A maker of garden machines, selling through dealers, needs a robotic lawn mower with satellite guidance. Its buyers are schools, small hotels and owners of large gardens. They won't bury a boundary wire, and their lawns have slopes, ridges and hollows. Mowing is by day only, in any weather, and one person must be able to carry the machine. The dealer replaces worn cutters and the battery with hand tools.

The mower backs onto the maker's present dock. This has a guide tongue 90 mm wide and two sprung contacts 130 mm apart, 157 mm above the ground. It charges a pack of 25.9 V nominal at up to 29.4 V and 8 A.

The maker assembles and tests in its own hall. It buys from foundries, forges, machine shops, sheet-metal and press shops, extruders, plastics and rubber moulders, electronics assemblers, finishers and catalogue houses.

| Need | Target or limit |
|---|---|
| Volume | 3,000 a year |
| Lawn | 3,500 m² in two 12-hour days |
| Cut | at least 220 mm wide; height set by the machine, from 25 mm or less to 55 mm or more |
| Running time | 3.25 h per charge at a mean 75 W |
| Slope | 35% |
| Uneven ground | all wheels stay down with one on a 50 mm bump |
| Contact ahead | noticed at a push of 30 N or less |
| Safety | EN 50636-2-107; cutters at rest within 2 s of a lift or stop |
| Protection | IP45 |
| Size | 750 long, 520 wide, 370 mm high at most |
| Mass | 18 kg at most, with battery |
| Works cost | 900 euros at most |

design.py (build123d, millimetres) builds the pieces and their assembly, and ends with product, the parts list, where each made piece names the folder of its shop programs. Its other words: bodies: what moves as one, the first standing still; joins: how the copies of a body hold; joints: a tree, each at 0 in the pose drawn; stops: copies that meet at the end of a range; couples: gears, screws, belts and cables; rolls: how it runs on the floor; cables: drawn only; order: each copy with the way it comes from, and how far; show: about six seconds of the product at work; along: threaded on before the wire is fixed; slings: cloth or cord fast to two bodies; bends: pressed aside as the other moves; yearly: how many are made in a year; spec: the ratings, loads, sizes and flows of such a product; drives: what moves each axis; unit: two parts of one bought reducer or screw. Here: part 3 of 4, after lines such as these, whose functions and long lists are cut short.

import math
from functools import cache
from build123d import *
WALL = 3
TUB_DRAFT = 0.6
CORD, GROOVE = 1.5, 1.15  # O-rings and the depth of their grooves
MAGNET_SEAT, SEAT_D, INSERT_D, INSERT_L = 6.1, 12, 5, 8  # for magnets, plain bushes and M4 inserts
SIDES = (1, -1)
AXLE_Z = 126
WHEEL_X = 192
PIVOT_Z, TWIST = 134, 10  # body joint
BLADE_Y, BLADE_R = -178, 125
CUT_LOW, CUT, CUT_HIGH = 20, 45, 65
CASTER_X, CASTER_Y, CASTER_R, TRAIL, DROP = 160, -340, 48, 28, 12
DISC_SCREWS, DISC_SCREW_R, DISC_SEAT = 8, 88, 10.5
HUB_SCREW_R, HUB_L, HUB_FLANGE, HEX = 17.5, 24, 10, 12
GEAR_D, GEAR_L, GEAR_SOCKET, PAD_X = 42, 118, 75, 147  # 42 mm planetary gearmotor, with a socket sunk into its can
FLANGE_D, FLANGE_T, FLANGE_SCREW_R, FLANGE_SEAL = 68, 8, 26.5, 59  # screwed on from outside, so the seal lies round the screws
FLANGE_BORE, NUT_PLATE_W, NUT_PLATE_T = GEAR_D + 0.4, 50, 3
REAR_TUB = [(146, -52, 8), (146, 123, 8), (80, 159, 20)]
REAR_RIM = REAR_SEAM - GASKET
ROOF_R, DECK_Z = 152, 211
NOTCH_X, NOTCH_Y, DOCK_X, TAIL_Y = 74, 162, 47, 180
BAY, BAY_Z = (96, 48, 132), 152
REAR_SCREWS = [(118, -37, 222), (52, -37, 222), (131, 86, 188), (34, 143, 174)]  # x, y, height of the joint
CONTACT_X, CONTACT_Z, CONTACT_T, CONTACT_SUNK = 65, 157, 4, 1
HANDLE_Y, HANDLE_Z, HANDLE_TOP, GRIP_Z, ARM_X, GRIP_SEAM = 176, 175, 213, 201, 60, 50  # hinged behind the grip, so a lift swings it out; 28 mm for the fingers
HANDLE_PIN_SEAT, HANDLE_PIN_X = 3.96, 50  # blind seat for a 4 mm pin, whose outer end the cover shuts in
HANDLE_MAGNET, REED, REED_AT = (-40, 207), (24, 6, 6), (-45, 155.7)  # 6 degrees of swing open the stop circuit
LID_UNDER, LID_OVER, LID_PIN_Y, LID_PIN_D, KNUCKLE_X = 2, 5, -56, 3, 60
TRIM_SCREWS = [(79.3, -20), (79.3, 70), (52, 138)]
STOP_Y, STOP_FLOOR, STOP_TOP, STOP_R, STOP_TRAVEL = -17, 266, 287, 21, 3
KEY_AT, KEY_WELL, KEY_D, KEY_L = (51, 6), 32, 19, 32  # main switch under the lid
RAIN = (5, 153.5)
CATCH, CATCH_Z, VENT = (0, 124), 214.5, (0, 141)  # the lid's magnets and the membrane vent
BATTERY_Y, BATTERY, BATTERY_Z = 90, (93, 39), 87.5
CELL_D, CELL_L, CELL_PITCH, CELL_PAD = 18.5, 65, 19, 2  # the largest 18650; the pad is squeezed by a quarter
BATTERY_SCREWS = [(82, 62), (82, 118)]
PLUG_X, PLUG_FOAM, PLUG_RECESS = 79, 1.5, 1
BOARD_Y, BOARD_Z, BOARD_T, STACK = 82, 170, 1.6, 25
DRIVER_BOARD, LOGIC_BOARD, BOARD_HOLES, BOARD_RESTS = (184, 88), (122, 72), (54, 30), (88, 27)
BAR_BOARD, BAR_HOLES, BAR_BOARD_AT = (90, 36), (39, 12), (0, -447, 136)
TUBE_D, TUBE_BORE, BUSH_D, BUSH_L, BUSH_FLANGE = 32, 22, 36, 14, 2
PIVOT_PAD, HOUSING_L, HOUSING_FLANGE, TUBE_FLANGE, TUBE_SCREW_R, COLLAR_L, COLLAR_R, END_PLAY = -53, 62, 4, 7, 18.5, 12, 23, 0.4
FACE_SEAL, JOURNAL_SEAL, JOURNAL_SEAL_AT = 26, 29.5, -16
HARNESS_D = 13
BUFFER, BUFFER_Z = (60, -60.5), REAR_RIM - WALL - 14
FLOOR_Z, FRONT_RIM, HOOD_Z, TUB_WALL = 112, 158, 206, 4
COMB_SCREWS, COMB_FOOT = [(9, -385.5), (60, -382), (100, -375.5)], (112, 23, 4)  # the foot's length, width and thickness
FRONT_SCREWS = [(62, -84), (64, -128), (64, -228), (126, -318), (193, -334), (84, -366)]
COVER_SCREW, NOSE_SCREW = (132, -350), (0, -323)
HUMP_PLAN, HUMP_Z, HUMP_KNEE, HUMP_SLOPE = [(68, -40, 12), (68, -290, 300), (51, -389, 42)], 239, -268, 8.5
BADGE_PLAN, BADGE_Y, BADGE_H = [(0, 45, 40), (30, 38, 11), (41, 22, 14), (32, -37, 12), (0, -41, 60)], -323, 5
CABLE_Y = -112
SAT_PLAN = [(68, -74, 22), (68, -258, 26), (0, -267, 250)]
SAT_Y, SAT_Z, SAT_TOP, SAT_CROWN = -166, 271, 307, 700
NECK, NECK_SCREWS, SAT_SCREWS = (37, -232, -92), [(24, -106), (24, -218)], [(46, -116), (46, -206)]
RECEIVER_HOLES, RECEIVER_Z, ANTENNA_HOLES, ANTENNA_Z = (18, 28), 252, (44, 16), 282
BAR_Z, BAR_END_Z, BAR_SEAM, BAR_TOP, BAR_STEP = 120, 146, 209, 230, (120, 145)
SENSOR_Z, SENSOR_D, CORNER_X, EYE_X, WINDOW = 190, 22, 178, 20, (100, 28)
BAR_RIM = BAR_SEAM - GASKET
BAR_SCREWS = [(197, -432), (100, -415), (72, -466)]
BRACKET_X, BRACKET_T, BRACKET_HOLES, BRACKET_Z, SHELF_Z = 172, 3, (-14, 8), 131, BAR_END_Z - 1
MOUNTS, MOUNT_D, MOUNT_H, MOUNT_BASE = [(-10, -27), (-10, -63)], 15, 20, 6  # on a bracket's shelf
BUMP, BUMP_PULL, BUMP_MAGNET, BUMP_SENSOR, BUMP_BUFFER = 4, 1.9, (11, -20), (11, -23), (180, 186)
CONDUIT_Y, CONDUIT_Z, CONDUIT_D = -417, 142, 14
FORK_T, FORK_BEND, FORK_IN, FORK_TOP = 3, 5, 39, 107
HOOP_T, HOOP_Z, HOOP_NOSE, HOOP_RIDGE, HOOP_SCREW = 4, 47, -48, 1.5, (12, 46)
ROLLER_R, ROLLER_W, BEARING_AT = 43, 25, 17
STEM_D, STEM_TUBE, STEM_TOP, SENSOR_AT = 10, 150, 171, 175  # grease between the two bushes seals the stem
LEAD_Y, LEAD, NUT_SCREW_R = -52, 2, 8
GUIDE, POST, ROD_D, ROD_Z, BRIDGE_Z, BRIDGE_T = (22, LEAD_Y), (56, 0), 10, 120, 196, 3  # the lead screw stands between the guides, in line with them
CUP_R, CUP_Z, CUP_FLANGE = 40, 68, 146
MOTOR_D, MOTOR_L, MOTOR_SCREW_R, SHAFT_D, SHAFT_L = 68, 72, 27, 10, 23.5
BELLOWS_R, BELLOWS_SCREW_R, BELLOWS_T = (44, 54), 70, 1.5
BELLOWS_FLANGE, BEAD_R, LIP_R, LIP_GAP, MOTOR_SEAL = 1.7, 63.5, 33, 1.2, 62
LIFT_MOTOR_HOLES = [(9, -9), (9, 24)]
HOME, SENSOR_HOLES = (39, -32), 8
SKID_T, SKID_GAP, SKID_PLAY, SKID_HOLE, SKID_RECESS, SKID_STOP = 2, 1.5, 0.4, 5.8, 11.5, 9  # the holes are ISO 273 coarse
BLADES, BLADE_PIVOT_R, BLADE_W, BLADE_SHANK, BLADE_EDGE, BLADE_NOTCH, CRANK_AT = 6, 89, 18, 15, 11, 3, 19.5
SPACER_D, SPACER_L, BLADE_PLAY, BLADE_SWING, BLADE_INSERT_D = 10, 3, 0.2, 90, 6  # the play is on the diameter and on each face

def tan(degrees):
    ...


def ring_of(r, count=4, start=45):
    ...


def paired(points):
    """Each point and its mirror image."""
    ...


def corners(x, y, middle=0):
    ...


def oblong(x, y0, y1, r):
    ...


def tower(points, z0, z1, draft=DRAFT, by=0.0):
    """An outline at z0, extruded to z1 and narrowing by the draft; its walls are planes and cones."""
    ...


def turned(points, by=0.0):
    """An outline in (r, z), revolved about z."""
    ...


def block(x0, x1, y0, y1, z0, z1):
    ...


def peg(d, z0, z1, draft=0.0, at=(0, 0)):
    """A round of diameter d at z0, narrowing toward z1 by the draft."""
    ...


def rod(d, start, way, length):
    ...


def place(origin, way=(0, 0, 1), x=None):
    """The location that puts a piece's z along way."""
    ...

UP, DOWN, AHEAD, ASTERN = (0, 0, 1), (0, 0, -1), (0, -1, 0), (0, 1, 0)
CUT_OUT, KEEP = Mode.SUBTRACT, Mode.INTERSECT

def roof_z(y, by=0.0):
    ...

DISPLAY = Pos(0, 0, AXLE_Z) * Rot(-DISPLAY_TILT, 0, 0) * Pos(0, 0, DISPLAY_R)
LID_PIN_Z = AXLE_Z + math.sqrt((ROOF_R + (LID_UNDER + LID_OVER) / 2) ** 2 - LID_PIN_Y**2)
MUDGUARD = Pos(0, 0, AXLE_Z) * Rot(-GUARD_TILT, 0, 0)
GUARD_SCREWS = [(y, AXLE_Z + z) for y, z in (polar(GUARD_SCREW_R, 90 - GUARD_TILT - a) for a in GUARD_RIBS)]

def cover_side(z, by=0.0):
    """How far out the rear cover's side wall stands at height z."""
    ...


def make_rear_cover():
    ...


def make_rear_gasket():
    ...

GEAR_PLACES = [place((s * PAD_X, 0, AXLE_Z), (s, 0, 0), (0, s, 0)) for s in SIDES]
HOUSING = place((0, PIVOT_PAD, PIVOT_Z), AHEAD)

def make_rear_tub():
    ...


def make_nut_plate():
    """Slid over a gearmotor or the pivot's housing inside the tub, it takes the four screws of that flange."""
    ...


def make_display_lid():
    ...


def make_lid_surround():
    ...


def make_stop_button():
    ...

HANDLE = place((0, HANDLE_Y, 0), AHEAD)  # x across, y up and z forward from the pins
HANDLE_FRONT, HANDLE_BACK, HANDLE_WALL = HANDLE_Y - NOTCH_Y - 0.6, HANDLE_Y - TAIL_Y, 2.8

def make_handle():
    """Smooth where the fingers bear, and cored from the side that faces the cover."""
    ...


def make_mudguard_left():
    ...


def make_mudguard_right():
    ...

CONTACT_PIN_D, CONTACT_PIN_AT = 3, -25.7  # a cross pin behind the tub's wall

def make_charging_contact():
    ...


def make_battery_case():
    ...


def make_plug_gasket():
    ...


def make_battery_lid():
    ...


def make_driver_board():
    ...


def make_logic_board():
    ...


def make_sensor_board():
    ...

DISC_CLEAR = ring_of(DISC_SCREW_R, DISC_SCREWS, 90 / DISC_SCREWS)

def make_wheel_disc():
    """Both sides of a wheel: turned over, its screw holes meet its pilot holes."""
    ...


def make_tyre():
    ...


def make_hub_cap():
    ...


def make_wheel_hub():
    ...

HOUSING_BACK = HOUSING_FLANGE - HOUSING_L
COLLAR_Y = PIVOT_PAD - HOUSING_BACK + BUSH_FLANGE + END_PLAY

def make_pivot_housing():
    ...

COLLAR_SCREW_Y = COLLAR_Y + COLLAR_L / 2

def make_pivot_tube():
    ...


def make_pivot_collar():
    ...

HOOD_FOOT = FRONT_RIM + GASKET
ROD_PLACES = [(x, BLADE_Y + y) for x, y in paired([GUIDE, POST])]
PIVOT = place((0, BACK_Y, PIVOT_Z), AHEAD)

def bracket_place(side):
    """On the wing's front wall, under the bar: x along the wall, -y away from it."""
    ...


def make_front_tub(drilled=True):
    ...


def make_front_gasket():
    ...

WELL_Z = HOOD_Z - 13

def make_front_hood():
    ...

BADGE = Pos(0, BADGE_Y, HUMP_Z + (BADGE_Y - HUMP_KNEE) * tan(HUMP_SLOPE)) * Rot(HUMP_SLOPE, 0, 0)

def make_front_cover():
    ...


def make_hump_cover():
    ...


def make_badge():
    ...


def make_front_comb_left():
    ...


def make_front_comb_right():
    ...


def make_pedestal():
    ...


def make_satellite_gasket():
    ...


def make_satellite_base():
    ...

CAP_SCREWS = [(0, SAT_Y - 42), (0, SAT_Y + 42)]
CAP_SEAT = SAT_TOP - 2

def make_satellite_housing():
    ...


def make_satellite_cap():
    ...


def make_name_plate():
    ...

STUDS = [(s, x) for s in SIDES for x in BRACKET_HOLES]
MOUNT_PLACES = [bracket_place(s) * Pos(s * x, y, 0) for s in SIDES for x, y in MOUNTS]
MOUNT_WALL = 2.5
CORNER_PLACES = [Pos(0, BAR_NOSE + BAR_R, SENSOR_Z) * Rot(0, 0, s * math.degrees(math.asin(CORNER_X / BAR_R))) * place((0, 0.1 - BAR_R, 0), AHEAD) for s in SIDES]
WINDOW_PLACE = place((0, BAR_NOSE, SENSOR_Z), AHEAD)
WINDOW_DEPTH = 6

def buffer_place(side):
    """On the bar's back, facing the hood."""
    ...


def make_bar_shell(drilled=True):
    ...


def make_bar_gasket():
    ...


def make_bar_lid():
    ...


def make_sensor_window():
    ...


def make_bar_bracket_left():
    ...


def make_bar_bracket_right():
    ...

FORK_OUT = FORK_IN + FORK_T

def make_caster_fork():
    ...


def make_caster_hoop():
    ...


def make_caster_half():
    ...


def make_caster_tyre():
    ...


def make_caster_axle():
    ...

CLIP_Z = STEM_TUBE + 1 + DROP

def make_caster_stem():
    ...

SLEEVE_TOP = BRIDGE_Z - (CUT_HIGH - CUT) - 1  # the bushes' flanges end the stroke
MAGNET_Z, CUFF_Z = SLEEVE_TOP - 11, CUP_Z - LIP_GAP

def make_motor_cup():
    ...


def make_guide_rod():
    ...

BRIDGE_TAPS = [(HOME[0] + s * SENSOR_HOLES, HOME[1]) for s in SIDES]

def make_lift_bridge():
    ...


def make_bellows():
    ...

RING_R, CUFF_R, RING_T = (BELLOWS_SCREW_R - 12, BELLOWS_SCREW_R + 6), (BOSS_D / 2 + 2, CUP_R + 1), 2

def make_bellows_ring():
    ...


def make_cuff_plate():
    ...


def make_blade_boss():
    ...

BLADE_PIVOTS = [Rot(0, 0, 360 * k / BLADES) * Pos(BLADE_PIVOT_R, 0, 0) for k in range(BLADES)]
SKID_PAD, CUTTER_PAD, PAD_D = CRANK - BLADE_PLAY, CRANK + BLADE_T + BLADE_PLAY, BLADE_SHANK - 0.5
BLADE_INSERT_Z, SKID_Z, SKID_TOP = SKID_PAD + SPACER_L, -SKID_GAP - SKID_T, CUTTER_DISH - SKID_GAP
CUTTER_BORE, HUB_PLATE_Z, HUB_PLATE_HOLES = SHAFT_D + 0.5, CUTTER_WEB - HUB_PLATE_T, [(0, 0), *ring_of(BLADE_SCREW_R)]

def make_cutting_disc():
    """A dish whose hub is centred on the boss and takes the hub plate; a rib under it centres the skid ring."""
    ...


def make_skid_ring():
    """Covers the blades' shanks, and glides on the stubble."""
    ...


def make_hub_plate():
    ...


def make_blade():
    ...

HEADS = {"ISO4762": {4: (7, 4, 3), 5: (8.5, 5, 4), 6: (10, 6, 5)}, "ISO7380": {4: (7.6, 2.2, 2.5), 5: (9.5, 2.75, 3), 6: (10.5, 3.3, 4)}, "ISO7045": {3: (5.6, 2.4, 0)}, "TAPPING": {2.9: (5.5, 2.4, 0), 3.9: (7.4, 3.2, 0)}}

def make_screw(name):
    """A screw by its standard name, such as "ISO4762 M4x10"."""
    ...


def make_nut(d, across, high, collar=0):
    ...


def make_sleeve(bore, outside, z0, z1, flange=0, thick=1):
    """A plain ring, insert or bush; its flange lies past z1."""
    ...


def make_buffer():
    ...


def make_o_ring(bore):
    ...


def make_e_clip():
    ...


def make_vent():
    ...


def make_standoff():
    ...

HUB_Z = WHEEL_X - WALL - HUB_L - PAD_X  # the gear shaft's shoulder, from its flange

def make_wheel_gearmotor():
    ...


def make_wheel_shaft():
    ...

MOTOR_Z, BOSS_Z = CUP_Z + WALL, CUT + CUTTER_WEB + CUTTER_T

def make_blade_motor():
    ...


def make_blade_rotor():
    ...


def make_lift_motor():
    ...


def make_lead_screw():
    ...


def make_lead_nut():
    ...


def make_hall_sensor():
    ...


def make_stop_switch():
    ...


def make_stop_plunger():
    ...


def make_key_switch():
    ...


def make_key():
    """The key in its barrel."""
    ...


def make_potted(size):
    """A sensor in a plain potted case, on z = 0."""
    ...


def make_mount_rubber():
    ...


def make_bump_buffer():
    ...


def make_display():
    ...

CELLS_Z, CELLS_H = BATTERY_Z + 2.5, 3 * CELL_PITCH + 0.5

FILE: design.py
def make_cell_block():
    with BuildPart() as cells:
        add([rod(CELL_D, (CELL_PITCH * i, -CELL_L / 2, CELLS_H / 2 + CELL_PITCH * k), ASTERN, CELL_L) for i in range(-3, 4) for k in (-1, 0, 1)])
        add([block(-68.2, 68.2, s * 28, s * 33.5, 0, CELLS_H) for s in SIDES] + [block(-70, -68, -29, 29, 16, CELLS_H - 3)])
    return cells.part


def make_cell_pad():
    with BuildPart() as pad:
        add(block(-65, 65, -33, 33, 0, CELL_PAD))
    return pad.part


def make_battery_plug():
    with BuildPart() as plug:
        add([block(-6, 6, -10, 10, 0, 14), block(-8, 8, -13, 13, -6, 0)])
    return plug.part


def make_battery_socket():
    with BuildPart() as socket:
        add([block(-8, 8, -12.4, 12.4, -5, 6), block(-4, 4, -20, 20, 3, 5)])
        add([block(-6.1, 6.1, -10.1, 10.1, -5, 3.5), *(peg(3.2, 3, 5, 0, (0, s * 16)) for s in SIDES)], mode=CUT_OUT)
    return socket.part


def make_receiver():
    with BuildPart() as receiver:
        add([tower(oblong(22, -33, 33, 2), 0, 1.6, 0), block(-13, 13, -20, 4, 1.6, 4.6), block(-6, 6, 24, 33, 1.6, 6), peg(6, 1.6, 8, 0, (0, 12))])
        add([peg(3.2, 0, 2, 0, p) for p in corners(*RECEIVER_HOLES)], mode=CUT_OUT)
    return receiver.part


def make_antenna():
    with BuildPart() as antenna:
        add([tower(oblong(49, -34, 34, 12), 0, 1.6, 0), block(-25, 25, -25, 25, 1.6, 8), block(-19, 19, -19, 19, 8, 13)])
        add([peg(3.2, 0, 2, 0, p) for p in corners(*ANTENNA_HOLES)], mode=CUT_OUT)
    return antenna.part


SLEEVE_WALL = 2


def make_sensor_sleeve(hole, head, high, panel):
    """A rubber sleeve that is squeezed into a hole and catches behind the panel."""
    r, bore = hole / 2 + 0.3, hole / 2 - SLEEVE_WALL
    with BuildPart() as sleeve:
        add(turned([(bore, -panel - 4), (r - 0.6, -panel - 4), (r + 0.4, -panel), (r, -panel), (r, 0), (head / 2, 0), (head / 2, high, 1), (bore + 0.6, high), (bore, high - 0.6)]))
    return sleeve.part


def make_round_sensor(hole, high):
    """A transducer or camera for the sleeve of that hole."""
    r = hole / 2 - SLEEVE_WALL + 0.25
    with BuildPart() as sensor:
        add(turned([(0, -12), (r - 0.6, -12), (r, -11), (r, high - 1), (r - 2, high - 1), (r - 2.5, high - 0.2), (0, high - 0.2)]))
    return sensor.part


def make_conduit():
    r = CONDUIT_D / 2 + 0.6
    folds = [(r + 0.5 + 3 * (k % 2), 5 + 2 * k) for k in range(9)]
    with BuildPart() as conduit:
        add(turned([(1.9, 0), (r - 1, 0), (r, 1), (r, 5), *folds, (r, 21), (r, 27), (r - 1, 28), (1.9, 28)]))
    return conduit.part


# ---------------------------------------------------------------- Places

SCREWS = {
    "Cover screw": "ISO4762 M4x10", "Gear screw": "ISO4762 M4x20", "Pivot screw": "ISO4762 M4x16", "Mudguard screw": "ISO7380 M4x12", "Hoop screw": "ISO7380 M4x14",
    "Tube screw": "ISO4762 M4x10", "Collar screw": "ISO7380 M5x12", "Battery screw": "ISO4762 M4x12", "Board screw": "ISO7045 M3x6", "Rain electrode": "ISO7045 M3x8",
    "Hub screw": "ISO4762 M5x16", "Shaft screw": "ISO4762 M6x16", "Stem screw": "ISO7380 M6x12", "Axle screw": "ISO7380 M5x16", "Rod screw": "ISO7380 M5x12",
    "Motor screw": "ISO7380 M4x12", "Lift screw": "ISO7045 M3x8", "Home screw": "ISO7045 M3x10", "Blade screw": "ISO4762 M5x12", "Mount screw": "ISO7380 M4x8", "Skid screw": "ISO7380 M5x12",
    "Disc screw": "TAPPING 3.9x19", "Nose screw": "TAPPING 3.9x19", "Floor screw": "TAPPING 3.9x13", "Bar screw": "TAPPING 3.9x16", "Top screw": "TAPPING 3.9x13", "Neck screw": "TAPPING 3.9x16",
    "Small screw": "TAPPING 2.9x9.5", "Sensor screw": "TAPPING 2.9x13",
}
WHEELS = [place((s * WHEEL_X, 0, AXLE_Z), (s, 0, 0)) for s in SIDES]
CASTERS = [Pos(s * CASTER_X, CASTER_Y, 0) for s in SIDES]
ROLLERS = [c * place((0, TRAIL, CASTER_R), (s, 0, 0)) for c in CASTERS for s in SIDES]
SPINDLE, OVER = Pos(0, BLADE_Y, 0), Rot(180, 0, 0)
CUTTER = SPINDLE * Pos(0, 0, CUT)
BLADE_PLACES = [CUTTER * p for p in BLADE_PIVOTS]
BRACKETS = [bracket_place(s) for s in SIDES]
BUMP_SENSORS = [b * Pos(s * BUMP_SENSOR[0], BUMP_SENSOR[1], BAR_END_Z + WALL - SHELF_Z) for s, b in zip(SIDES, BRACKETS)]
LOGIC_Z = BOARD_Z + BOARD_T + STACK
LIFT_MOTOR = SPINDLE * Pos(0, LEAD_Y, BRIDGE_Z + BRIDGE_T)
PLATE_Z = SAT_Z + 12
PLATE_X = SAT_PLAN[0][0] - (PLATE_Z - SAT_Z) * tan(2)


def under(x, y, z):
    """A screw that goes in from below."""
    return place((x, y, z), DOWN)


def tub_wall(z):
    """How far the inside of the rear tub lies within its outline at height z."""
    return WALL + (REAR_RIM + WALL - z) * tan(TUB_DRAFT)


def nut_plate_places():
    """On the inside of the tub's drafted walls: left gear, right gear, pivot."""
    gears = [place((s * (REAR_TUB[0][0] - tub_wall(AXLE_Z)), 0, AXLE_Z), (-s, 0, tan(TUB_DRAFT))) for s in SIDES]
    return [*gears, place((0, REAR_TUB[0][1] + tub_wall(PIVOT_Z), PIVOT_Z), (0, 1, tan(TUB_DRAFT)))]


def front_wall(z):
    return TUB_WALL - 0.7 + (180 - z) * tan(TUB_DRAFT)


def mudguard_face(y, z):
    return 150.8 + ((MUDGUARD.inverse() * Pos(0, y, z)).position.Z - 60) / 100


if __name__ == "__main__":
    screw = {name: make_screw(size) for name, size in SCREWS.items()}
    nut, insert, magnet = make_nut(4, 7, 3.2, 1.8), make_sleeve(4, INSERT_D, -INSERT_L, 0), make_sleeve(0, 6, 0, 3)
    small_insert, small_nut, washer, wave_washer = make_sleeve(3, 4, -6, 0), make_nut(3, 5.5, 2.4, 1.6), make_sleeve(6.4, 18, 0, 1.6), make_sleeve(4.3, 9, 0, 0.5)
    pivot_bush, bush = make_sleeve(TUBE_D + 0.06, BUSH_D + 0.08, -BUSH_L, 0, 40, BUSH_FLANGE), make_sleeve(STEM_D + 0.04, SEAT_D + 0.06, -14, 0, 18)
    o_ring, stud = make_o_ring(FLANGE_SEAL), make_sleeve(0, 4, -15, -BRACKET_T) + make_sleeve(0, 4.08, -BRACKET_T, 0, 5.8, 0.5)
    inner_ring, outer_ring, spacer = make_sleeve(8, 12.5, 0, 7), make_sleeve(12.5, 22, 0, 7), make_sleeve(8.2, 12, BEARING_AT + 7, FORK_IN)
    disc, tyre, hub, cap, gearmotor, shaft = make_wheel_disc(), make_tyre(), make_wheel_hub(), make_hub_cap(), make_wheel_gearmotor(), make_wheel_shaft()
    fork, hoop, half, tread, axle, stem, clip = make_caster_fork(), make_caster_hoop(), make_caster_half(), make_caster_tyre(), make_caster_axle(), make_caster_stem(), make_e_clip()
    contact, standoff, guide, hall, plate = make_charging_contact(), make_standoff(), make_guide_rod(), make_hall_sensor(), make_name_plate()
    pin, lid_pin, contact_pin = make_sleeve(0, 4, 0, 24), make_sleeve(0, LID_PIN_D, 0, 24), make_sleeve(1.9, CONTACT_PIN_D + 0.1, -5, 5)
    buffer, transducer, eye = make_buffer(), make_round_sensor(SENSOR_D, 1.6), make_round_sensor(SENSOR_D - 4, 4.5)
    corner_sleeve, eye_sleeve = make_sensor_sleeve(SENSOR_D, 27, 1.6, WALL + 0.5), make_sensor_sleeve(SENSOR_D - 4, 23, 4.5, 2.1)
    nut_plate, mount_rubber, mount_base, bump_sensor, bump_buffer = make_nut_plate(), make_mount_rubber(), make_sleeve(4, MOUNT_D, 0, MOUNT_BASE), make_potted((12, 16, 4)), make_bump_buffer()
    blade, blade_spacer, blade_insert = make_blade(), make_sleeve(5.3, SPACER_D, 0, SPACER_L), make_sleeve(5, BLADE_INSERT_D, -INSERT_L, 0)
    assembly = Compound(children=[
        Location() * make_rear_tub(),  # Rear tub-1
        Pos(0, 0, REAR_RIM) * make_rear_gasket(),  # Rear gasket-1
        Location() * make_rear_cover(),  # Rear cover-1
        *[under(x, y, z) * insert for x, y, z in paired(REAR_SCREWS)],  # Insert
        *[under(x, y, z - WALL) * screw["Cover screw"] for x, y, z in paired(REAR_SCREWS)],  # Cover screw
        Location() * make_display_lid(),  # Display lid-1
        Location() * make_lid_surround(),  # Lid surround-1
        *[Pos(x, y, roof_z(y) - 1) * screw["Small screw"] for x, y in paired(TRIM_SCREWS)],  # Surround screw
        *[place((s * (KNUCKLE_X + 0.5), LID_PIN_Y, LID_PIN_Z), (s, 0, 0)) * lid_pin for s in SIDES],  # Lid pin
        Pos(*CATCH, CATCH_Z + 0.5) * magnet,  # Lid magnet-1
        Pos(*CATCH, CATCH_Z - 3) * magnet,  # Cover magnet-1
        DISPLAY * make_display(),  # Display-1
        Pos(0, STOP_Y, STOP_FLOOR) * make_stop_switch(),  # Stop switch-1
        Pos(0, STOP_Y, STOP_FLOOR) * make_stop_plunger(),  # Stop plunger-1
        under(0, STOP_Y, STOP_FLOOR - WALL) * make_nut(16, 19, 3),  # Switch nut-1
        Pos(0, STOP_Y, STOP_TOP) * make_stop_button(),  # Stop button-1
        Pos(*KEY_AT, STOP_FLOOR) * make_key_switch(),  # Key switch-1
        Pos(*KEY_AT, STOP_FLOOR) * make_key(),  # Key-1
        under(*KEY_AT, STOP_FLOOR - WALL) * make_nut(KEY_D, 22, 3),  # Key nut-1
        Pos(*REED_AT, DECK_Z - WALL - REED[2]) * make_potted(REED),  # Handle switch-1
        *[Pos(x, y, DECK_Z - 1) * screw["Rain electrode"] for x, y in paired([RAIN])],  # Rain electrode
        *[under(x, y, DECK_Z - WALL) * small_nut for x, y in paired([RAIN])],  # Electrode nut
        MUDGUARD * make_mudguard_left(),  # Mudguard left-1
        MUDGUARD * make_mudguard_right(),  # Mudguard right-1

        *[place((s * cover_side(z, WALL + 0.03), y, z), (-s, 0, 0)) * screw["Mudguard screw"] for s in SIDES for y, z in GUARD_SCREWS],  # Mudguard screw
        *[place((s * mudguard_face(y, z), y, z), (s, 0, 0)) * nut for s in SIDES for y, z in GUARD_SCREWS],  # Mudguard nut
        Location() * make_handle(),  # Handle-1
        HANDLE * Pos(*HANDLE_MAGNET, HANDLE_FRONT - 3) * magnet,  # Handle magnet-1
        *[place((s * HANDLE_PIN_X, HANDLE_Y, HANDLE_Z), (s, 0, 0)) * pin for s in SIDES],  # Handle pin
        *[place((s * (ARM_X - 0.45), HANDLE_Y, HANDLE_Z), (s, 0, 0)) * wave_washer for s in SIDES],  # Handle washer
        under(*VENT, BAY_Z) * make_vent(),  # Vent-1
        Pos(*VENT, BAY_Z + WALL) * make_nut(12, 18, 6),  # Vent nut-1
        *[place((x - CONTACT_T / 2, TAIL_Y - 0.1, CONTACT_Z), (1, 0, 0)) * contact for x in (CONTACT_X, -CONTACT_X)],  # Charging contact
        *[place((x, TAIL_Y - 0.1 + CONTACT_PIN_AT, CONTACT_Z), (1, 0, 0)) * contact_pin for x in (CONTACT_X, -CONTACT_X)],  # Contact pin
        *[p * gearmotor for p in GEAR_PLACES],  # Wheel gearmotor
        *[p * shaft for p in GEAR_PLACES],  # Wheel shaft
        *[p * Pos(0, 0, GROOVE / 2) * o_ring for p in (*GEAR_PLACES, HOUSING)],  # Flange seal
        *[p * Pos(x, y, FLANGE_T) * screw["Gear screw"] for p in GEAR_PLACES for x, y in ring_of(FLANGE_SCREW_R)],  # Gear screw
        *[p * nut_plate for p in nut_plate_places()],  # Nut plate
        *[p * Pos(0, 0, -WALL - HUB_L) * hub for p in WHEELS],  # Wheel hub
        *[p * Pos(0, 0, -WALL) * washer for p in WHEELS],  # Shaft washer
        *[p * Pos(0, 0, 1.6 - WALL) * screw["Shaft screw"] for p in WHEELS],  # Shaft screw
        *[p * side * disc for p in WHEELS for side in (Location(), OVER)],  # Wheel disc
        *[p * side * tyre for p in WHEELS for side in (Location(), OVER)],  # Tyre
        *[p * Pos(x, y, DISC_SEAT) * screw["Disc screw"] for p in WHEELS for x, y in DISC_CLEAR],  # Disc screw
        *[p * Pos(x, y, WALL) * screw["Hub screw"] for p in WHEELS for x, y in ring_of(HUB_SCREW_R)],  # Hub screw
        *[p * cap for p in WHEELS],  # Hub cap
        Pos(0, BATTERY_Y, 0) * make_battery_case(),  # Battery case-1
        Pos(0, BATTERY_Y, BAY_Z - WALL) * make_battery_lid(),  # Battery lid-1
        Pos(0, BATTERY_Y, CELLS_Z) * make_cell_block(),  # Cell block-1
        Pos(0, BATTERY_Y, CELLS_Z + CELLS_H) * make_cell_pad(),  # Cell pad-1
        Pos(PLUG_X, BATTERY_Y, BAY_Z - WALL) * make_battery_plug(),  # Battery plug-1
        Pos(PLUG_X, BATTERY_Y, BAY_Z - PLUG_RECESS) * make_plug_gasket(),  # Plug gasket-1
        Pos(PLUG_X, BATTERY_Y, BAY_Z + 8) * make_battery_socket(),  # Battery socket-1
        *[Pos(PLUG_X, BATTERY_Y + s * 16, BAY_Z + 13) * screw["Small screw"] for s in SIDES],  # Socket screw
        *[under(x, y, BAY_Z) * insert for x, y in paired(BATTERY_SCREWS)],  # Battery insert
        *[under(x, y, BAY_Z - 2 * WALL) * screw["Battery screw"] for x, y in paired(BATTERY_SCREWS)],  # Battery screw
        *[Pos(x, y, BOARD_Z) * small_insert for x, y in corners(*BOARD_HOLES, BOARD_Y)],  # Board insert
        Pos(0, BOARD_Y, BOARD_Z) * make_driver_board(),  # Driver board-1
        *[Pos(x, y, BOARD_Z + BOARD_T) * standoff for x, y in corners(*BOARD_HOLES, BOARD_Y)],  # Standoff
        Pos(0, BOARD_Y, LOGIC_Z) * make_logic_board(),  # Logic board-1
        *[Pos(x, y, LOGIC_Z + BOARD_T) * screw["Board screw"] for x, y in corners(*BOARD_HOLES, BOARD_Y)],  # Board screw
        HOUSING * make_pivot_housing(),  # Pivot housing-1
        *[HOUSING * Pos(x, y, HOUSING_FLANGE) * screw["Pivot screw"] for x, y in ring_of(FLANGE_SCREW_R)],  # Pivot screw
        *[HOUSING * p * pivot_bush for p in (Pos(0, 0, HOUSING_FLANGE), Pos(0, 0, HOUSING_BACK) * OVER)],  # Pivot bush
        PIVOT * make_pivot_tube(),  # Pivot tube-1
        PIVOT * Pos(0, 0, JOURNAL_SEAL_AT) * make_o_ring(JOURNAL_SEAL),  # Journal seal-1
        PIVOT * Pos(0, 0, GROOVE / 2) * make_o_ring(FACE_SEAL),  # Tube seal-1
        PIVOT * Pos(0, 0, front_wall(PIVOT_Z)) * make_sleeve(HARNESS_D, TUBE_BORE + 0.5, -12, 0, 27, 2),  # Harness bush-1
        *[PIVOT * Pos(x, y, front_wall(PIVOT_Z + y)) * screw["Tube screw"] for x, y in ring_of(TUBE_SCREW_R)],  # Tube screw
        place((0, COLLAR_Y + COLLAR_L, PIVOT_Z), AHEAD) * make_pivot_collar(),  # Pivot collar-1
        Pos(0, COLLAR_SCREW_Y, PIVOT_Z + COLLAR_R) * screw["Collar screw"],  # Collar screw-1
        Location() * make_front_tub(),  # Front tub-1
        *[Pos(x, y, BUFFER_Z) * buffer for x, y in paired([BUFFER])],  # Twist buffer
        Pos(0, 0, FRONT_RIM) * make_front_gasket(),  # Front gasket-1
        Location() * make_front_hood(),  # Front hood-1
        *[under(x, y, HOOD_FOOT) * insert for x, y in paired(FRONT_SCREWS)],  # Hood insert
        *[under(x, y, HOOD_FOOT - WALL) * screw["Cover screw"] for x, y in paired(FRONT_SCREWS)],  # Hood screw
        Location() * make_front_cover(),  # Front cover-1
        *[under(x, y, WELL_Z - WALL) * screw["Top screw"] for x, y in paired([COVER_SCREW])],  # Top screw
        Location() * make_hump_cover(),  # Hump cover-1
        under(*NOSE_SCREW, HOOD_Z - WALL) * screw["Nose screw"],  # Nose screw-1
        BADGE * Pos(0, 0, BADGE_H) * make_badge(),  # Badge-1
        Location() * make_front_comb_left(),  # Front comb left-1
        Location() * make_front_comb_right(),  # Front comb right-1
        *[under(x, y, FLOOR_Z - COMB_FOOT[2]) * screw["Floor screw"] for x, y in paired(COMB_SCREWS)],  # Comb screw
        Location() * make_pedestal(),  # Pedestal-1
        Location() * make_satellite_base(),  # Satellite base-1
        *[under(x, y, HUMP_Z - 2 * WALL) * screw["Neck screw"] for x, y in paired(NECK_SCREWS)],  # Neck screw
        under(0, CABLE_Y, HUMP_Z - 2 * WALL) * make_sleeve(3.8, 13, -3 * WALL, 0, 17, 2),  # Neck grommet-1
        Pos(0, SAT_Y, RECEIVER_Z) * make_receiver(),  # Receiver-1
        Pos(0, SAT_Y, ANTENNA_Z) * make_antenna(),  # Antenna-1
        *[Pos(x, y, z + 1.6) * screw["Small screw"] for z, holes in ((RECEIVER_Z, RECEIVER_HOLES), (ANTENNA_Z, ANTENNA_HOLES)) for x, y in corners(*holes, SAT_Y)],  # Module screw
        Pos(0, 0, SAT_Z + WALL) * make_satellite_gasket(),  # Satellite gasket-1
        Location() * make_satellite_housing(),  # Satellite housing-1
        *[under(x, y, SAT_Z) * screw["Top screw"] for x, y in paired(SAT_SCREWS)],  # Housing screw
        Location() * make_satellite_cap(),  # Satellite cap-1
        *[under(x, y, CAP_SEAT - WALL) * screw["Top screw"] for x, y in CAP_SCREWS],  # Cap screw
        *[place((s * PLATE_X, SAT_Y + 3, PLATE_Z), (s, 0, tan(2)), (0, s, 0)) * plate for s in SIDES],  # Name plate
        Location() * make_bar_shell(),  # Bar shell-1
        Pos(0, 0, BAR_RIM) * make_bar_gasket(),  # Bar gasket-1
        Location() * make_bar_lid(),  # Bar lid-1
        *[under(x, y, BAR_SEAM - WALL) * screw["Bar screw"] for x, y in paired(BAR_SCREWS)],  # Bar screw
        WINDOW_PLACE * make_sensor_window(),  # Sensor window-1
        *[p * corner_sleeve for p in CORNER_PLACES],  # Corner sleeve
        *[WINDOW_PLACE * Pos(-s * EYE_X, 0, -WINDOW_DEPTH) * eye_sleeve for s in SIDES],  # Eye sleeve
        *[p * transducer for p in CORNER_PLACES],  # Corner transducer
        WINDOW_PLACE * Pos(-EYE_X, 0, -WINDOW_DEPTH) * eye,  # Centre transducer-1
        WINDOW_PLACE * Pos(EYE_X, 0, -WINDOW_DEPTH) * eye,  # Camera-1
        Pos(*BAR_BOARD_AT) * make_sensor_board(),  # Sensor board-1
        *[Pos(x, y, BAR_BOARD_AT[2] + BOARD_T) * screw["Small screw"] for x, y in corners(*BAR_HOLES, BAR_BOARD_AT[1])],  # Sensor board screw
        place((0, CONDUIT_Y, CONDUIT_Z), ASTERN) * make_conduit(),  # Conduit-1
        BRACKETS[0] * make_bar_bracket_left(),  # Bar bracket left-1
        BRACKETS[1] * make_bar_bracket_right(),  # Bar bracket right-1
        *[p * mount_base for p in MOUNT_PLACES],  # Mount base
        *[p * mount_rubber for p in MOUNT_PLACES],  # Mount rubber
        *[p * Pos(0, 0, MOUNT_H + MOUNT_WALL) * nut for p in MOUNT_PLACES],  # Mount nut
        *[p * under(0, 0, -BRACKET_T) * screw["Mount screw"] for p in MOUNT_PLACES],  # Mount screw
        *[b * Pos(s * BUMP_MAGNET[0], BUMP_MAGNET[1], -BRACKET_T) * magnet for s, b in zip(SIDES, BRACKETS)],  # Bump magnet
        *[p * bump_sensor for p in BUMP_SENSORS],  # Bump sensor
        *[buffer_place(s) * bump_buffer for s in SIDES],  # Bump buffer
        *[bracket_place(s) * place((s * x, -BRACKET_T, BRACKET_Z - SHELF_Z), AHEAD) * stud for s, x in STUDS],  # Bracket stud
        *[bracket_place(s) * place((s * x, front_wall(BRACKET_Z) - 0.1, BRACKET_Z - SHELF_Z), ASTERN) * nut for s, x in STUDS],  # Bracket nut
        *[c * p * bush for c in CASTERS for p in (under(0, 0, FLOOR_Z), Pos(0, 0, STEM_TUBE))],  # Stem bush
        *[c * stem for c in CASTERS],  # Caster stem
        *[c * Pos(0, 0, CLIP_Z) * clip for c in CASTERS],  # Stem clip
        *[c * Pos(0, 0, STEM_TOP - 3) * magnet for c in CASTERS],  # Stem magnet
        *[c * Pos(0, 0, SENSOR_AT) * hall for c in CASTERS],  # Drop sensor
        *[c * under(s * SENSOR_HOLES, 0, SENSOR_AT) * screw["Sensor screw"] for c in CASTERS for s in SIDES],  # Sensor screw
        *[c * fork for c in CASTERS],  # Caster fork
        *[c * under(0, 0, FORK_TOP - FORK_T) * screw["Stem screw"] for c in CASTERS],  # Stem screw
        *[c * hoop for c in CASTERS],  # Caster hoop
        *[p * axle for p in ROLLERS[::2]],  # Caster axle
        *[p * half for p in ROLLERS],  # Caster half
        *[p * tread for p in ROLLERS[::2]],  # Caster tyre
        *[p * Pos(0, 0, BEARING_AT) * inner_ring for p in ROLLERS],  # Bearing inner ring
        *[p * Pos(0, 0, BEARING_AT) * outer_ring for p in ROLLERS],  # Bearing outer ring
        *[p * spacer for p in ROLLERS],  # Axle spacer
        *[p * Pos(0, 0, FORK_OUT + HOOP_T) * screw["Axle screw"] for p in ROLLERS],  # Axle screw
        *[c * place((s * (FORK_OUT + HOOP_T), *HOOP_SCREW), (s, 0, 0)) * screw["Hoop screw"] for c in CASTERS for s in SIDES],  # Hoop screw
        *[c * place((s * FORK_IN, *HOOP_SCREW), (-s, 0, 0)) * nut for c in CASTERS for s in SIDES],  # Hoop nut
        *[Pos(x, y, ROD_Z) * guide for x, y in ROD_PLACES],  # Guide rod
        *[p * screw["Rod screw"] for p in [under(x, y, FLOOR_Z + 3) for x, y in ROD_PLACES] + [Pos(x, y, BRIDGE_Z + BRIDGE_T) for x, y in ROD_PLACES]],  # Rod screw
        SPINDLE * Pos(0, 0, BRIDGE_Z) * make_lift_bridge(),  # Lift bridge-1
        LIFT_MOTOR * make_lift_motor(),  # Lift motor-1
        LIFT_MOTOR * make_lead_screw(),  # Lead screw-1
        *[LIFT_MOTOR * under(x, y, -BRIDGE_T) * screw["Lift screw"] for x, y in paired(LIFT_MOTOR_HOLES)],  # Lift screw
        SPINDLE * Pos(*HOME, BRIDGE_Z - 6) * hall,  # Home sensor-1
        *[SPINDLE * under(x, y, BRIDGE_Z - 6) * screw["Home screw"] for x, y in BRIDGE_TAPS],  # Home screw
        SPINDLE * make_motor_cup(),  # Motor cup-1
        *[SPINDLE * p * bush for x, y in paired([GUIDE]) for p in (under(x, y, CUP_FLANGE), Pos(x, y, SLEEVE_TOP))],  # Guide bush
        SPINDLE * Pos(*HOME, MAGNET_Z - 3) * magnet,  # Home magnet-1
        SPINDLE * Pos(0, LEAD_Y, CUP_FLANGE + WALL) * make_lead_nut(),  # Lead nut-1
        *[SPINDLE * under(s * NUT_SCREW_R, LEAD_Y, CUP_FLANGE) * screw["Lift screw"] for s in SIDES],  # Nut screw
        SPINDLE * Pos(0, 0, MOTOR_Z - GROOVE / 2) * make_o_ring(MOTOR_SEAL),  # Motor seal-1
        SPINDLE * Pos(0, 0, MOTOR_Z) * make_blade_motor(),  # Blade motor-1
        SPINDLE * Pos(0, 0, MOTOR_Z) * make_blade_rotor(),  # Blade rotor-1
        SPINDLE * make_bellows(),  # Bellows-1
        SPINDLE * Pos(0, 0, CUFF_Z - RING_T) * make_cuff_plate(),  # Cuff plate-1
        *[SPINDLE * under(x, y, CUFF_Z - RING_T) * screw["Motor screw"] for x, y in ring_of(MOTOR_SCREW_R)],  # Motor screw
        SPINDLE * Pos(0, 0, FLOOR_Z - BELLOWS_FLANGE - RING_T) * make_bellows_ring(),  # Bellows ring-1
        *[SPINDLE * under(x, y, FLOOR_Z - BELLOWS_FLANGE - RING_T) * screw["Floor screw"] for x, y in ring_of(BELLOWS_SCREW_R)],  # Ring screw
        SPINDLE * Pos(0, 0, BOSS_Z) * make_blade_boss(),  # Blade boss-1
        CUTTER * make_cutting_disc(),  # Cutting disc-1
        *[p * under(0, 0, BLADE_INSERT_Z) * blade_insert for p in BLADE_PLACES],  # Blade insert
        *[p * Pos(0, 0, SKID_PAD) * blade_spacer for p in BLADE_PLACES],  # Blade spacer
        *[p * blade for p in BLADE_PLACES],  # Blade
        CUTTER * make_skid_ring(),  # Skid ring-1
        *[p * under(0, 0, SKID_PAD - SKID_T) * screw["Skid screw"] for p in BLADE_PLACES],  # Skid screw
        CUTTER * Pos(0, 0, HUB_PLATE_Z) * make_hub_plate(),  # Hub plate-1
        *[CUTTER * under(x, y, HUB_PLATE_Z) * screw["Blade screw"] for x, y in HUB_PLATE_HOLES],  # Blade screw
    ])


# ---------------------------------------------------------------- Product

GLOSS, MATT, DARK, STEEL = "#101013 plastic", "#3b3b40 plastic", "#29292d plastic", "stainless steel"
MADE = {
    "Rear tub": ("PP-GF30", DARK), "Rear cover": ("ASA", GLOSS), "Rear gasket": ("foam", "black rubber"), "Display lid": ("ASA", DARK), "Lid surround": ("ABS", "silver paint"),
    "Stop button": ("ASA", "#c8202c plastic"), "Handle": ("PA6-GF30", MATT), "Mudguard left": ("PP", MATT), "Mudguard right": ("PP", MATT), "Charging contact": ("brass C260", "nickel"),
    "Battery case": ("PC-ABS V0", DARK), "Battery lid": ("PC-ABS V0", DARK), "Driver board": ("FR4", "green"), "Logic board": ("FR4", "green"), "Sensor board": ("FR4", "green"),
    "Wheel disc": ("PP-GF30", DARK), "Tyre": ("rubber EPDM", "#333337 rubber"), "Hub cap": ("ASA", DARK), "Wheel hub": ("aluminium 6061-T6", "aluminium"),
    "Nut plate": ("stainless steel 304", STEEL), "Pivot housing": ("PBT-GF30", DARK), "Pivot tube": ("aluminium 6061-T6", "aluminium"), "Pivot collar": ("aluminium 6061-T6", "aluminium"),
    "Front tub": ("PP-GF30", MATT), "Front gasket": ("foam", "black rubber"), "Front hood": ("ASA", GLOSS), "Front cover": ("ASA", GLOSS), "Hump cover": ("ASA", GLOSS), "Badge": ("ABS", "silver paint"),
    "Front comb left": ("PP", MATT), "Front comb right": ("PP", MATT), "Pedestal": ("rubber EPDM", "#29292d rubber"), "Satellite base": ("ASA", DARK),
    "Satellite housing": ("ASA", GLOSS), "Satellite cap": ("ASA", DARK), "Name plate": ("PC", MATT), "Bar shell": ("ASA", MATT), "Bar lid": ("ASA", MATT), "Sensor window": ("PC", GLOSS),
    "Bar bracket left": ("stainless steel 304", STEEL), "Bar bracket right": ("stainless steel 304", STEEL), "Caster fork": ("stainless steel 304", STEEL), "Caster hoop": ("PA6-GF30", GLOSS),
    "Caster half": ("PA6", DARK), "Caster tyre": ("TPU", "#333337 rubber"), "Caster axle": ("stainless steel 303", STEEL), "Caster stem": ("stainless steel 303", STEEL),
    "Motor cup": ("PBT-GF30", DARK), "Guide rod": ("stainless steel 303", STEEL), "Lift bridge": ("aluminium 5052-H32", "aluminium"), "Bellows": ("rubber EPDM", "black rubber"),
    "Bellows ring": ("stainless steel 304", STEEL), "Cuff plate": ("stainless steel 304", STEEL), "Blade boss": ("aluminium 6061-T6", "aluminium"), "Blade": ("stainless steel 420", STEEL),
    "Cutting disc": ("PP-GF30", DARK), "Skid ring": ("PP-GF30", DARK), "Hub plate": ("stainless steel 304", STEEL),
    **dict.fromkeys(("Bar gasket", "Satellite gasket", "Plug gasket"), ("foam", "black rubber")),
}
FASTENERS = {
    **{name: size for name, size in SCREWS.items() if name not in ("Floor screw", "Small screw")}, "Hood screw": SCREWS["Cover screw"], "Nut screw": SCREWS["Lift screw"],
    **dict.fromkeys(("Comb screw", "Ring screw"), SCREWS["Floor screw"]), **dict.fromkeys(("Housing screw", "Cap screw"), SCREWS["Top screw"]),
    **dict.fromkeys(("Surround screw", "Socket screw", "Module screw", "Sensor board screw"), SCREWS["Small screw"]),
    **dict.fromkeys(("Mudguard nut", "Mount nut", "Bracket nut", "Hoop nut"), "ISO10511 M4"), "Electrode nut": "ISO10511 M3", "Vent nut": "ISO4035 M12x1.5", "Handle pin": "ISO2338 4x24",
}
# What passes through a sealed wall has a captive O-ring under its head, and a machine screw without a lock nut has a nylon patch; neither is drawn
SEALED = ("Cover screw", "Hood screw", "Gear screw", "Pivot screw", "Tube screw", "Mudguard screw", "Rain electrode", "Battery screw", "Rod screw", "Bracket nut", "Mount nut",
          "Top screw", "Nose screw", "Neck screw", "Housing screw", "Cap screw", "Bar screw")
LOCKED = [name for name, size in FASTENERS.items() if size[:7] in HEADS and name not in ("Mudguard screw", "Hoop screw", "Rain electrode")]
STANDARD = {
    **dict.fromkeys(("Insert", "Hood insert", "Battery insert"), "INSERT M4x8"), "Board insert": "INSERT M3x6", "Blade insert": "INSERT M5x8",
    **dict.fromkeys(("Stem magnet", "Home magnet", "Lid magnet", "Cover magnet", "Handle magnet", "Bump magnet"), "MAGNET 6x3"),
    **{f"{name} seal": f"ORING {bore}x{CORD}" for name, bore in (("Flange", FLANGE_SEAL), ("Journal", JOURNAL_SEAL), ("Tube", FACE_SEAL), ("Motor", MOTOR_SEAL))},
}
PITCH = {3: 0.5, 4: 0.7, 5: 0.8, 6: 1, 12: 1.5, 16: 1, 19: 1}


def thread(d, at, z0, z1, male=False):
    return {"male": male, "d": d, "pitch": PITCH[d], "from": [*at, z0], "to": [*at, z1]}


def unit(name, finish, material, grams, *threads):
    return {"bought": name, "finish": finish, "material": material, "grams": grams, **({"threads": list(threads)} if threads else {})}


GEARMOTOR = "brushless motor 24 V 40 W with 42 mm planetary gearbox 150:1, 15 Nm peak at 3.5 A, Hall sensors, shaft seal and sunk 8-pole socket"
BLADE_MOTOR = "brushless motor 68 mm, 24 V 125 W, 2400 rpm, sealed, with Hall and temperature sensors and windings that stand a short at full speed, on two leads with an MR30 and a PH plug"
LIFT_UNIT = "worm gear motor 24 V 5 W with pulse counter and lead screw Tr8x2"

SWITCH = "stop switch 16 mm IP67 with panel seal and splined stem, normally closed 30 V 2 A, opens at 1.5 of 4 mm, spring return"
KEY_SWITCH = "key switch 19 mm IP67 with panel seal, one pole 30 V 20 A, two detents, the key comes out when off"
MOUNT = "rubber mount 15x20, M4 stud and M4 hole, 45 Shore, 6 N/mm in shear"
BUSH = unit("flanged plain bush 10x12x15, flange 18x1, bore 10.04 once pressed in", "#d9d4c3 plastic", "acetal (POM)", 1)
BEARING = "sealed ball bearing 608-2RS, 8x22x7"
HALL = unit("flange-mount Hall switch 5 V 5 mA, on at 10 mT and off at 5, sealed", "black plastic", "PBT-GF30", 5)
UNITS = {
    "Wheel gearmotor": unit(GEARMOTOR, "aluminium", "steel", 900),
    "Wheel shaft": unit(GEARMOTOR, "steel", "steel", 70, thread(6, (0, 0), HUB_Z + HUB_L - 0.5, HUB_Z + HUB_L - 18.5)),
    "Blade motor": unit(BLADE_MOTOR, "aluminium", "steel", 780, *(thread(4, p, 0, 9) for p in ring_of(MOTOR_SCREW_R))),
    "Blade rotor": unit(BLADE_MOTOR, "steel", "steel", 320, thread(5, (0, 0), -SHAFT_L, 13 - SHAFT_L)),
    "Lift motor": unit(LIFT_UNIT, "zinc steel", "steel", 165, *(thread(3, p, 0, 6) for p in paired(LIFT_MOTOR_HOLES))),
    "Lead screw": unit(LIFT_UNIT, STEEL, "stainless steel 304", 33),
    "Lead nut": unit(LIFT_UNIT, "brass", "brass", 13, *(thread(3, (s * NUT_SCREW_R, 0), 0, 4) for s in SIDES)),
    "Stop switch": unit(SWITCH, "black plastic", "PA6", 12, thread(16, (0, 0), 0, -12, True)),
    "Stop plunger": unit(SWITCH, "black plastic", "acetal (POM)", 2),
    "Switch nut": unit("panel nut M16x1", "nickel", "brass", 3, thread(16, (0, 0), 0, 3)),
    "Key switch": unit(KEY_SWITCH, "black plastic", "PA6", 22, thread(KEY_D, (0, 0), 0, -12, True)),
    "Key": unit(KEY_SWITCH, "#c8202c plastic", "PA6", 5),
    "Key nut": unit("panel nut M19x1", "nickel", "brass", 4, thread(KEY_D, (0, 0), 0, 3)),
    "Handle switch": unit("potted reed switch 30 V 0.5 A with adhesive base, closes 5 mm from a 6x3 magnet and opens at 7", "black plastic", "PBT-GF30", 3),
    "Bump sensor": unit("potted linear Hall sensor 3.3 V 6 mA with adhesive base", "black plastic", "PBT-GF30", 2),
    "Mount base": unit(MOUNT, "zinc steel", "steel", 3, thread(4, (0, 0), 0, MOUNT_BASE)),
    "Mount rubber": unit(MOUNT, "black rubber", "rubber EPDM", 6, thread(4, (0, 0), MOUNT_H, MOUNT_H + 10, True)),
    "Bump buffer": unit("self-adhesive rubber buffer 12x5.8", "black rubber", "rubber EPDM", 0.7),
    "Cell pad": unit("self-adhesive foam pad 130x66x2", "black rubber", "foam", 2),
    "Display": unit("touch display 4.3 inch, serial, 5 V 1 W, potted, IP67", "#16202c plastic", "glass", 75),
    "Cell block": unit("lithium-ion cell block 7S3P 18650, 25.9 V 10.35 Ah, with 20 A fuse and a Bluetooth protection board whose thermistor bars charging outside 0 to 45 C", "#2f9e5b plastic", "steel", 1130),
    "Battery plug": unit("blind-mate battery plug, 2 poles 20 A", "black plastic", "PA6", 8),
    "Battery socket": unit("blind-mate battery socket, 2 poles 20 A", "black plastic", "PA6", 8),
    "Standoff": unit("hexagon standoff M3x25, male and female", "brass", "brass", 5, thread(3, (0, 0), 0, -6, True), thread(3, (0, 0), STACK, STACK - 8)),
    "Shaft washer": unit("large washer ISO 7093 M6", STEEL, "stainless steel 304", 3),
    "Pivot bush": unit("flanged plain bush 32x36x16, flange 40x2", "#d9d4c3 plastic", "acetal (POM)", 5),
    "Stem bush": BUSH, "Guide bush": BUSH,
    "Bracket stud": unit("self-clinching stud M4x15 with raised head, for stainless sheet", STEEL, "stainless steel 420", 1.4, thread(4, (0, 0), -BRACKET_T, -15, True)),
    "Handle washer": unit("wave spring washer 4.3x9, 1.2 high free, 15 N at 0.5", STEEL, "stainless steel 304", 0.1),
    "Contact pin": unit("slotted spring pin ISO 8752 3x10", STEEL, "stainless steel 304", 0.4),
    "Lid pin": unit("grooved pin ISO 8745 3x24", STEEL, "stainless steel 303", 1.3),
    "Vent": unit("membrane vent M12x1.5 IP67 with O-ring", "black plastic", "PA6", 3, thread(12, (0, 0), 0, -10, True)),
    "Bearing inner ring": unit(BEARING, "steel", "steel", 4), "Bearing outer ring": unit(BEARING, "steel", "steel", 8),
    "Axle spacer": unit("spacer 8.2x12x15", "black plastic", "PA6", 1),
    "Blade spacer": unit("stainless spacer 5.3x10x3", STEEL, "stainless steel 303", 1.3),
    "Drop sensor": HALL, "Home sensor": HALL,
    "Receiver": unit("RTK satellite receiver module with mobile data modem, 5 V 1.5 W", "green", "FR4", 30),
    "Antenna": unit("dual-band satellite patch antenna on its ground plane", "#d8d2bd plastic", "ceramic", 110),
    "Corner transducer": unit("sealed ultrasonic ranging sensor 40 kHz 5 V 0.1 W", DARK, "PBT-GF30", 9),
    "Corner sleeve": unit("rubber sensor sleeve for a 22 mm hole", "#29292d rubber", "rubber EPDM", 2),
    "Eye sleeve": unit("rubber sensor sleeve for an 18 mm hole", "#47474c rubber", "rubber EPDM", 2),
    "Centre transducer": unit("sealed ultrasonic ranging sensor 58 kHz 5 V 0.1 W", MATT, "PBT-GF30", 7),
    "Camera": unit("sealed grass camera module, serial, 5 V 0.5 W", MATT, "PC", 8),
    "Conduit": unit("corrugated cable grommet for two 14 mm holes, moulded on its lead", "black rubber", "rubber EPDM", 5),
    "Harness bush": unit("slit rubber cable bush for a 13 mm bundle in a 22 mm hole", "black rubber", "rubber EPDM", 4.5),
    "Neck grommet": unit("slit rubber grommet for a 4 mm cable in a 12 mm hole", "black rubber", "rubber EPDM", 1.5),
    "Twist buffer": unit("push-in rubber buffer 10x3 for a 4.8 mm hole", "black rubber", "rubber EPDM", 0.4),
}


def each(name, first, last=None):
    """Copies first to last of a piece; with one number, 1 to that number."""
    return [f"{name}-{k}" for k in (range(first, last + 1) if last else range(1, first + 1))]


def share(side, *pieces):
    """The copies on one side (0 left, 1 right) of pieces given as (name, count a side)."""
    return [copy for name, count in pieces for copy in each(name, side * count + 1, side * count + count)]


def put(copies, way=None, travel=300):
    copies = [copies] if isinstance(copies, str) else copies
    return {"put": copies, "from": list(way), "travel": travel} if way else {"put": copies}


def lead(copies, *moves):
    """A step whose way out takes several straight moves."""
    return {"put": copies, "path": [list(move) for move in moves]}


def group(name, *steps):
    return {"group": name, "steps": list(steps)}


HANDS = ("left", "right")
OUT = [(s, 0, 0) for s in SIDES]
WING = [tuple((b * Pos(0, -1, 0)).position - b.position) for b in BRACKETS]


def wheel_steps(k):
    out, back = OUT[k], OUT[1 - k]
    (outer, inner), (front, rear) = share(k, ("Wheel disc", 2)), share(k, ("Tyre", 2))
    return group(f"{HANDS[k]} wheel", put(front), put(outer, out), put(rear, back), put(inner, back), put(share(k, ("Disc screw", DISC_SCREWS)), out))


def caster_steps(k):
    halves, spacers = share(k, ("Caster half", 2)), share(k, ("Axle spacer", 2))
    rings = list(zip(share(k, ("Bearing inner ring", 2)), share(k, ("Bearing outer ring", 2))))
    return [
        group(f"{HANDS[k]} roller", put(f"Caster tyre-{k + 1}"), put(halves[0], OUT[0]), put(halves[1], OUT[1]), put(list(rings[0]), OUT[0]), put(f"Caster axle-{k + 1}", OUT[1]), put(list(rings[1]), OUT[1]), put(spacers[0], OUT[0]), put(spacers[1], OUT[1])),
        group(f"{HANDS[k]} fork", put(f"Caster fork-{k + 1}"), put(f"Caster hoop-{k + 1}", AHEAD),
              *(step for n in (0, 1) for step in (put(share(k, ("Hoop screw", 2))[n], OUT[n]), lead([share(k, ("Hoop nut", 2))[n]], (-10 * SIDES[n], 0, 0), (0, 0, -100))))),
        put(f"@{HANDS[k]} fork", DOWN), put(f"Stem screw-{k + 1}", DOWN), put(f"@{HANDS[k]} roller", DOWN), *(lead([share(k, ("Axle screw", 2))[n]], (20 * SIDES[n], 0, 0), (0, 0, -100)) for n in (0, 1)),
    ]


ORDER = [
    group("pivot", put("Pivot housing-1"), put("Pivot bush-1", AHEAD), put("Pivot bush-2", ASTERN), put("Flange seal-3", ASTERN)),
    group("tube", put("Pivot tube-1"), {**put("Journal seal-1"), "in_place": "opened"}),  # the ring is stretched into its groove
    group("grip", put("Handle-1"), put("Handle magnet-1", AHEAD)),
    group("lid", put("Display lid-1"), put("Lid magnet-1", DOWN)),
    *(group(f"{hand} bracket", put(f"Bar bracket {hand}-1"), put(share(k, ("Bracket stud", 2)), WING[k]), put(f"Bump magnet-{k + 1}", UP)) for k, hand in enumerate(HANDS)),
    group("cup", put("Motor cup-1"), put(["Guide bush-1", "Guide bush-3"], DOWN), put(["Guide bush-2", "Guide bush-4", "Home magnet-1", "Motor seal-1"], UP), put(["Blade motor-1", "Blade rotor-1"], UP)),
    group("lift", put("Lift bridge-1"), put(["Lift motor-1", "Lead screw-1"], UP), put(each("Lift screw", 4) + ["Home sensor-1"], DOWN), put(each("Home screw", 2), DOWN), put("Lead nut-1", DOWN), put("@cup", DOWN), put(each("Nut screw", 2), DOWN)),
    group("bar", put("Bar shell-1"), put("Sensor window-1", AHEAD), put(each("Eye sleeve", 2), AHEAD), put(["Centre transducer-1", "Camera-1"], AHEAD),
          *(put(f"Corner {name}-{k + 1}", tuple((p * Pos(0, 0, 1)).position - p.position)) for k, p in enumerate(CORNER_PLACES) for name in ("sleeve", "transducer")),
          *(put([f"Mount rubber-{n}", f"Mount base-{n}"], DOWN) for n in range(1, 5)), put(each("Mount nut", 4) + each("Bump sensor", 2), UP), put(each("Bump buffer", 2), ASTERN),
          put("Sensor board-1", UP), put(each("Sensor board screw", 4), UP), put("Bar gasket-1", UP), put("Bar lid-1", UP), put(each("Bar screw", 6), DOWN)),
    group("front", put("Front tub-1"), put("Tube seal-1", ASTERN), put("@tube", ASTERN), put(each("Tube screw", 4), AHEAD, 30), put("Harness bush-1", AHEAD, 30),
          put(each("Twist buffer", 2) + ["Stem bush-2", "Stem bush-4"], UP), put(["Stem bush-1", "Stem bush-3"], DOWN),
          *(step for k in (0, 1) for step in (put(f"@{HANDS[k]} bracket", WING[k]), lead(share(k, ("Bracket nut", 2)), [-10 * v for v in WING[k]], (0, 0, 150)))),
          put("Conduit-1", AHEAD), put("@bar", AHEAD), put(each("Mount screw", 4), DOWN),
          put(each("Caster stem", 2), DOWN), put(each("Stem magnet", 2), UP), put(each("Stem clip", 2), OUT[1], 16),
          put(each("Guide rod", 4), UP), put(each("Rod screw", 4), DOWN), put("@lift", UP), put(each("Rod screw", 5, 8), UP),
          put("Bellows-1", DOWN), put("Bellows ring-1", DOWN), put(each("Ring screw", 4), DOWN), put("Cuff plate-1", DOWN), put(each("Motor screw", 4), DOWN)),
    group("radome", put("Satellite housing-1"), put("Satellite cap-1", UP), put(each("Cap screw", 2), DOWN), put("Name plate-1", OUT[0]), put("Name plate-2", OUT[1])),
    group("satellite", put("Satellite base-1"), put("Receiver-1", UP), put(each("Module screw", 4), UP), put("Antenna-1", UP), put(each("Module screw", 5, 8), UP), put("Satellite gasket-1", UP), put("@radome", UP), put(each("Housing screw", 4), DOWN)),
    group("front top", put("Front hood-1"), put(each("Hood insert", 12) + each("Drop sensor", 2), DOWN), put(each("Sensor screw", 4), DOWN), put("Front cover-1", UP), put(each("Top screw", 2), DOWN),
          put("Hump cover-1", UP), put("Nose screw-1", DOWN), put(["Badge-1", "Pedestal-1"], UP), put("@satellite", UP), put(each("Neck screw", 4) + ["Neck grommet-1"], DOWN)),
    group("rear top", put("Rear cover-1"), put(each("Insert", 8), DOWN),
          *(step for k in (0, 1) for step in (put(f"Mudguard {HANDS[k]}-1", OUT[k]), lead(share(k, ("Mudguard screw", 2)), (-16 * SIDES[k], 0, 0), (0, 0, -150)), lead(share(k, ("Mudguard nut", 2)), (10 * SIDES[k], 0, 0), (0, 0, -150)))),
          put(each("Rain electrode", 2) + ["Display-1", "Cover magnet-1"], UP), put(each("Electrode nut", 2), DOWN), put(["Stop switch-1", "Stop plunger-1"], UP), put("Switch nut-1", DOWN), put("Stop button-1", UP),
          put(["Key switch-1", "Key-1"], UP), put(["Key nut-1", "Handle switch-1"], DOWN),
          put("Lid surround-1", UP), put(each("Surround screw", 6), UP), put("@lid", UP), put("Lid pin-1", OUT[0]), put("Lid pin-2", OUT[1])),
    group("battery top", put("Battery lid-1"), put("Battery plug-1", DOWN), put("Plug gasket-1", UP)),
    group("battery", put("Battery case-1"), put("Cell block-1", UP), put("Cell pad-1", UP), put("@battery top", UP)),
    group("cutter", put("Cutting disc-1"), *(put(each(name, BLADES), DOWN) for name in ("Blade insert", "Blade spacer", "Blade")), put("Skid ring-1", DOWN), put(each("Skid screw", BLADES), DOWN)),
    wheel_steps(0), wheel_steps(1),
    put("Rear tub-1"), put(each("Battery insert", 4), DOWN), put(each("Board insert", 4), UP), put("Vent-1", DOWN), put("Vent nut-1", UP),
    put(each("Charging contact", 2), ASTERN), *(lead([f"Contact pin-{k + 1}"], (-8 * s, 0, 0), (0, 0, 150)) for k, s in enumerate(SIDES)),
    *(step for k in (0, 1) for step in (put(f"Flange seal-{k + 1}", OUT[k]), put(share(k, ("Wheel gearmotor", 1), ("Wheel shaft", 1)), OUT[k]),
                                       lead([f"Nut plate-{k + 1}"], ((NUT_PLATE_T - GEAR_L) * SIDES[k], 0, 0), (0, 0, 150)), put(share(k, ("Gear screw", 4)), OUT[k]))),
    put("@pivot", AHEAD), lead(["Nut plate-3"], (0, HOUSING_L, 0), (0, 0, 150)), put(each("Pivot screw", 4), AHEAD),
    put("@front", AHEAD), lead(["Pivot collar-1"], (0, 15, 0), (0, 0, 150)), put("Collar screw-1", UP),
    put("Battery socket-1", UP), put(each("Socket screw", 2), UP), put("Driver board-1", UP), put(each("Standoff", 4), UP), put("Logic board-1", UP), put(each("Board screw", 4), UP),
    put("@grip", UP), put(each("Handle washer", 2), ASTERN), put("Handle pin-1", OUT[0]), put("Handle pin-2", OUT[1]),
    put("Front gasket-1", UP), put("@front top", UP), put(each("Hood screw", 12), DOWN), put(["Front comb left-1", "Front comb right-1"], DOWN), put(each("Comb screw", 6), DOWN), *caster_steps(0), *caster_steps(1),
    put("Rear gasket-1", UP), put("@rear top", UP), put(each("Cover screw", 8), DOWN),
    *(step for k in (0, 1) for step in (put(f"Wheel hub-{k + 1}", OUT[k]), put(f"Shaft washer-{k + 1}", OUT[k]), put(f"Shaft screw-{k + 1}", OUT[k]), put(f"@{HANDS[k]} wheel", OUT[k]), put(share(k, ("Hub screw", 4)), OUT[k]), put(f"Hub cap-{k + 1}", OUT[k]))),
    put("@battery", DOWN), put(each("Battery screw", 4), DOWN), put("Blade boss-1", DOWN), put("@cutter", DOWN), put("Hub plate-1", DOWN), put(each("Blade screw", 5), DOWN),
]


def all_of(counts):
    return [copy for name, count in counts.items() for copy in each(name, count)]


FRONT = ["Front tub-1", "Front gasket-1", "Front hood-1", "Front cover-1", "Hump cover-1", "Nose screw-1", "Badge-1", "Front comb left-1", "Front comb right-1", "Pedestal-1", "Satellite base-1", "Receiver-1", "Antenna-1",
         "Satellite housing-1", "Satellite cap-1", "Conduit-1", "Bar bracket left-1", "Bar bracket right-1",
         "Pivot tube-1", "Pivot collar-1", "Collar screw-1", "Lift bridge-1", "Lift motor-1", "Home sensor-1", "Bellows-1", "Bellows ring-1",
         "Journal seal-1", "Tube seal-1", "Harness bush-1", "Neck grommet-1", "Satellite gasket-1"]
FRONT += all_of({"Tube screw": 4, "Twist buffer": 2, "Hood insert": 12, "Hood screw": 12, "Top screw": 2, "Comb screw": 6, "Neck screw": 4, "Module screw": 8, "Housing screw": 4, "Cap screw": 2, "Name plate": 2,
                 "Mount base": 4, "Mount screw": 4, "Bump magnet": 2, "Bracket stud": 4, "Bracket nut": 4, "Stem bush": 4, "Drop sensor": 2, "Sensor screw": 4,
                 "Guide rod": 4, "Rod screw": 8, "Lift screw": 4, "Home screw": 2, "Ring screw": 4})
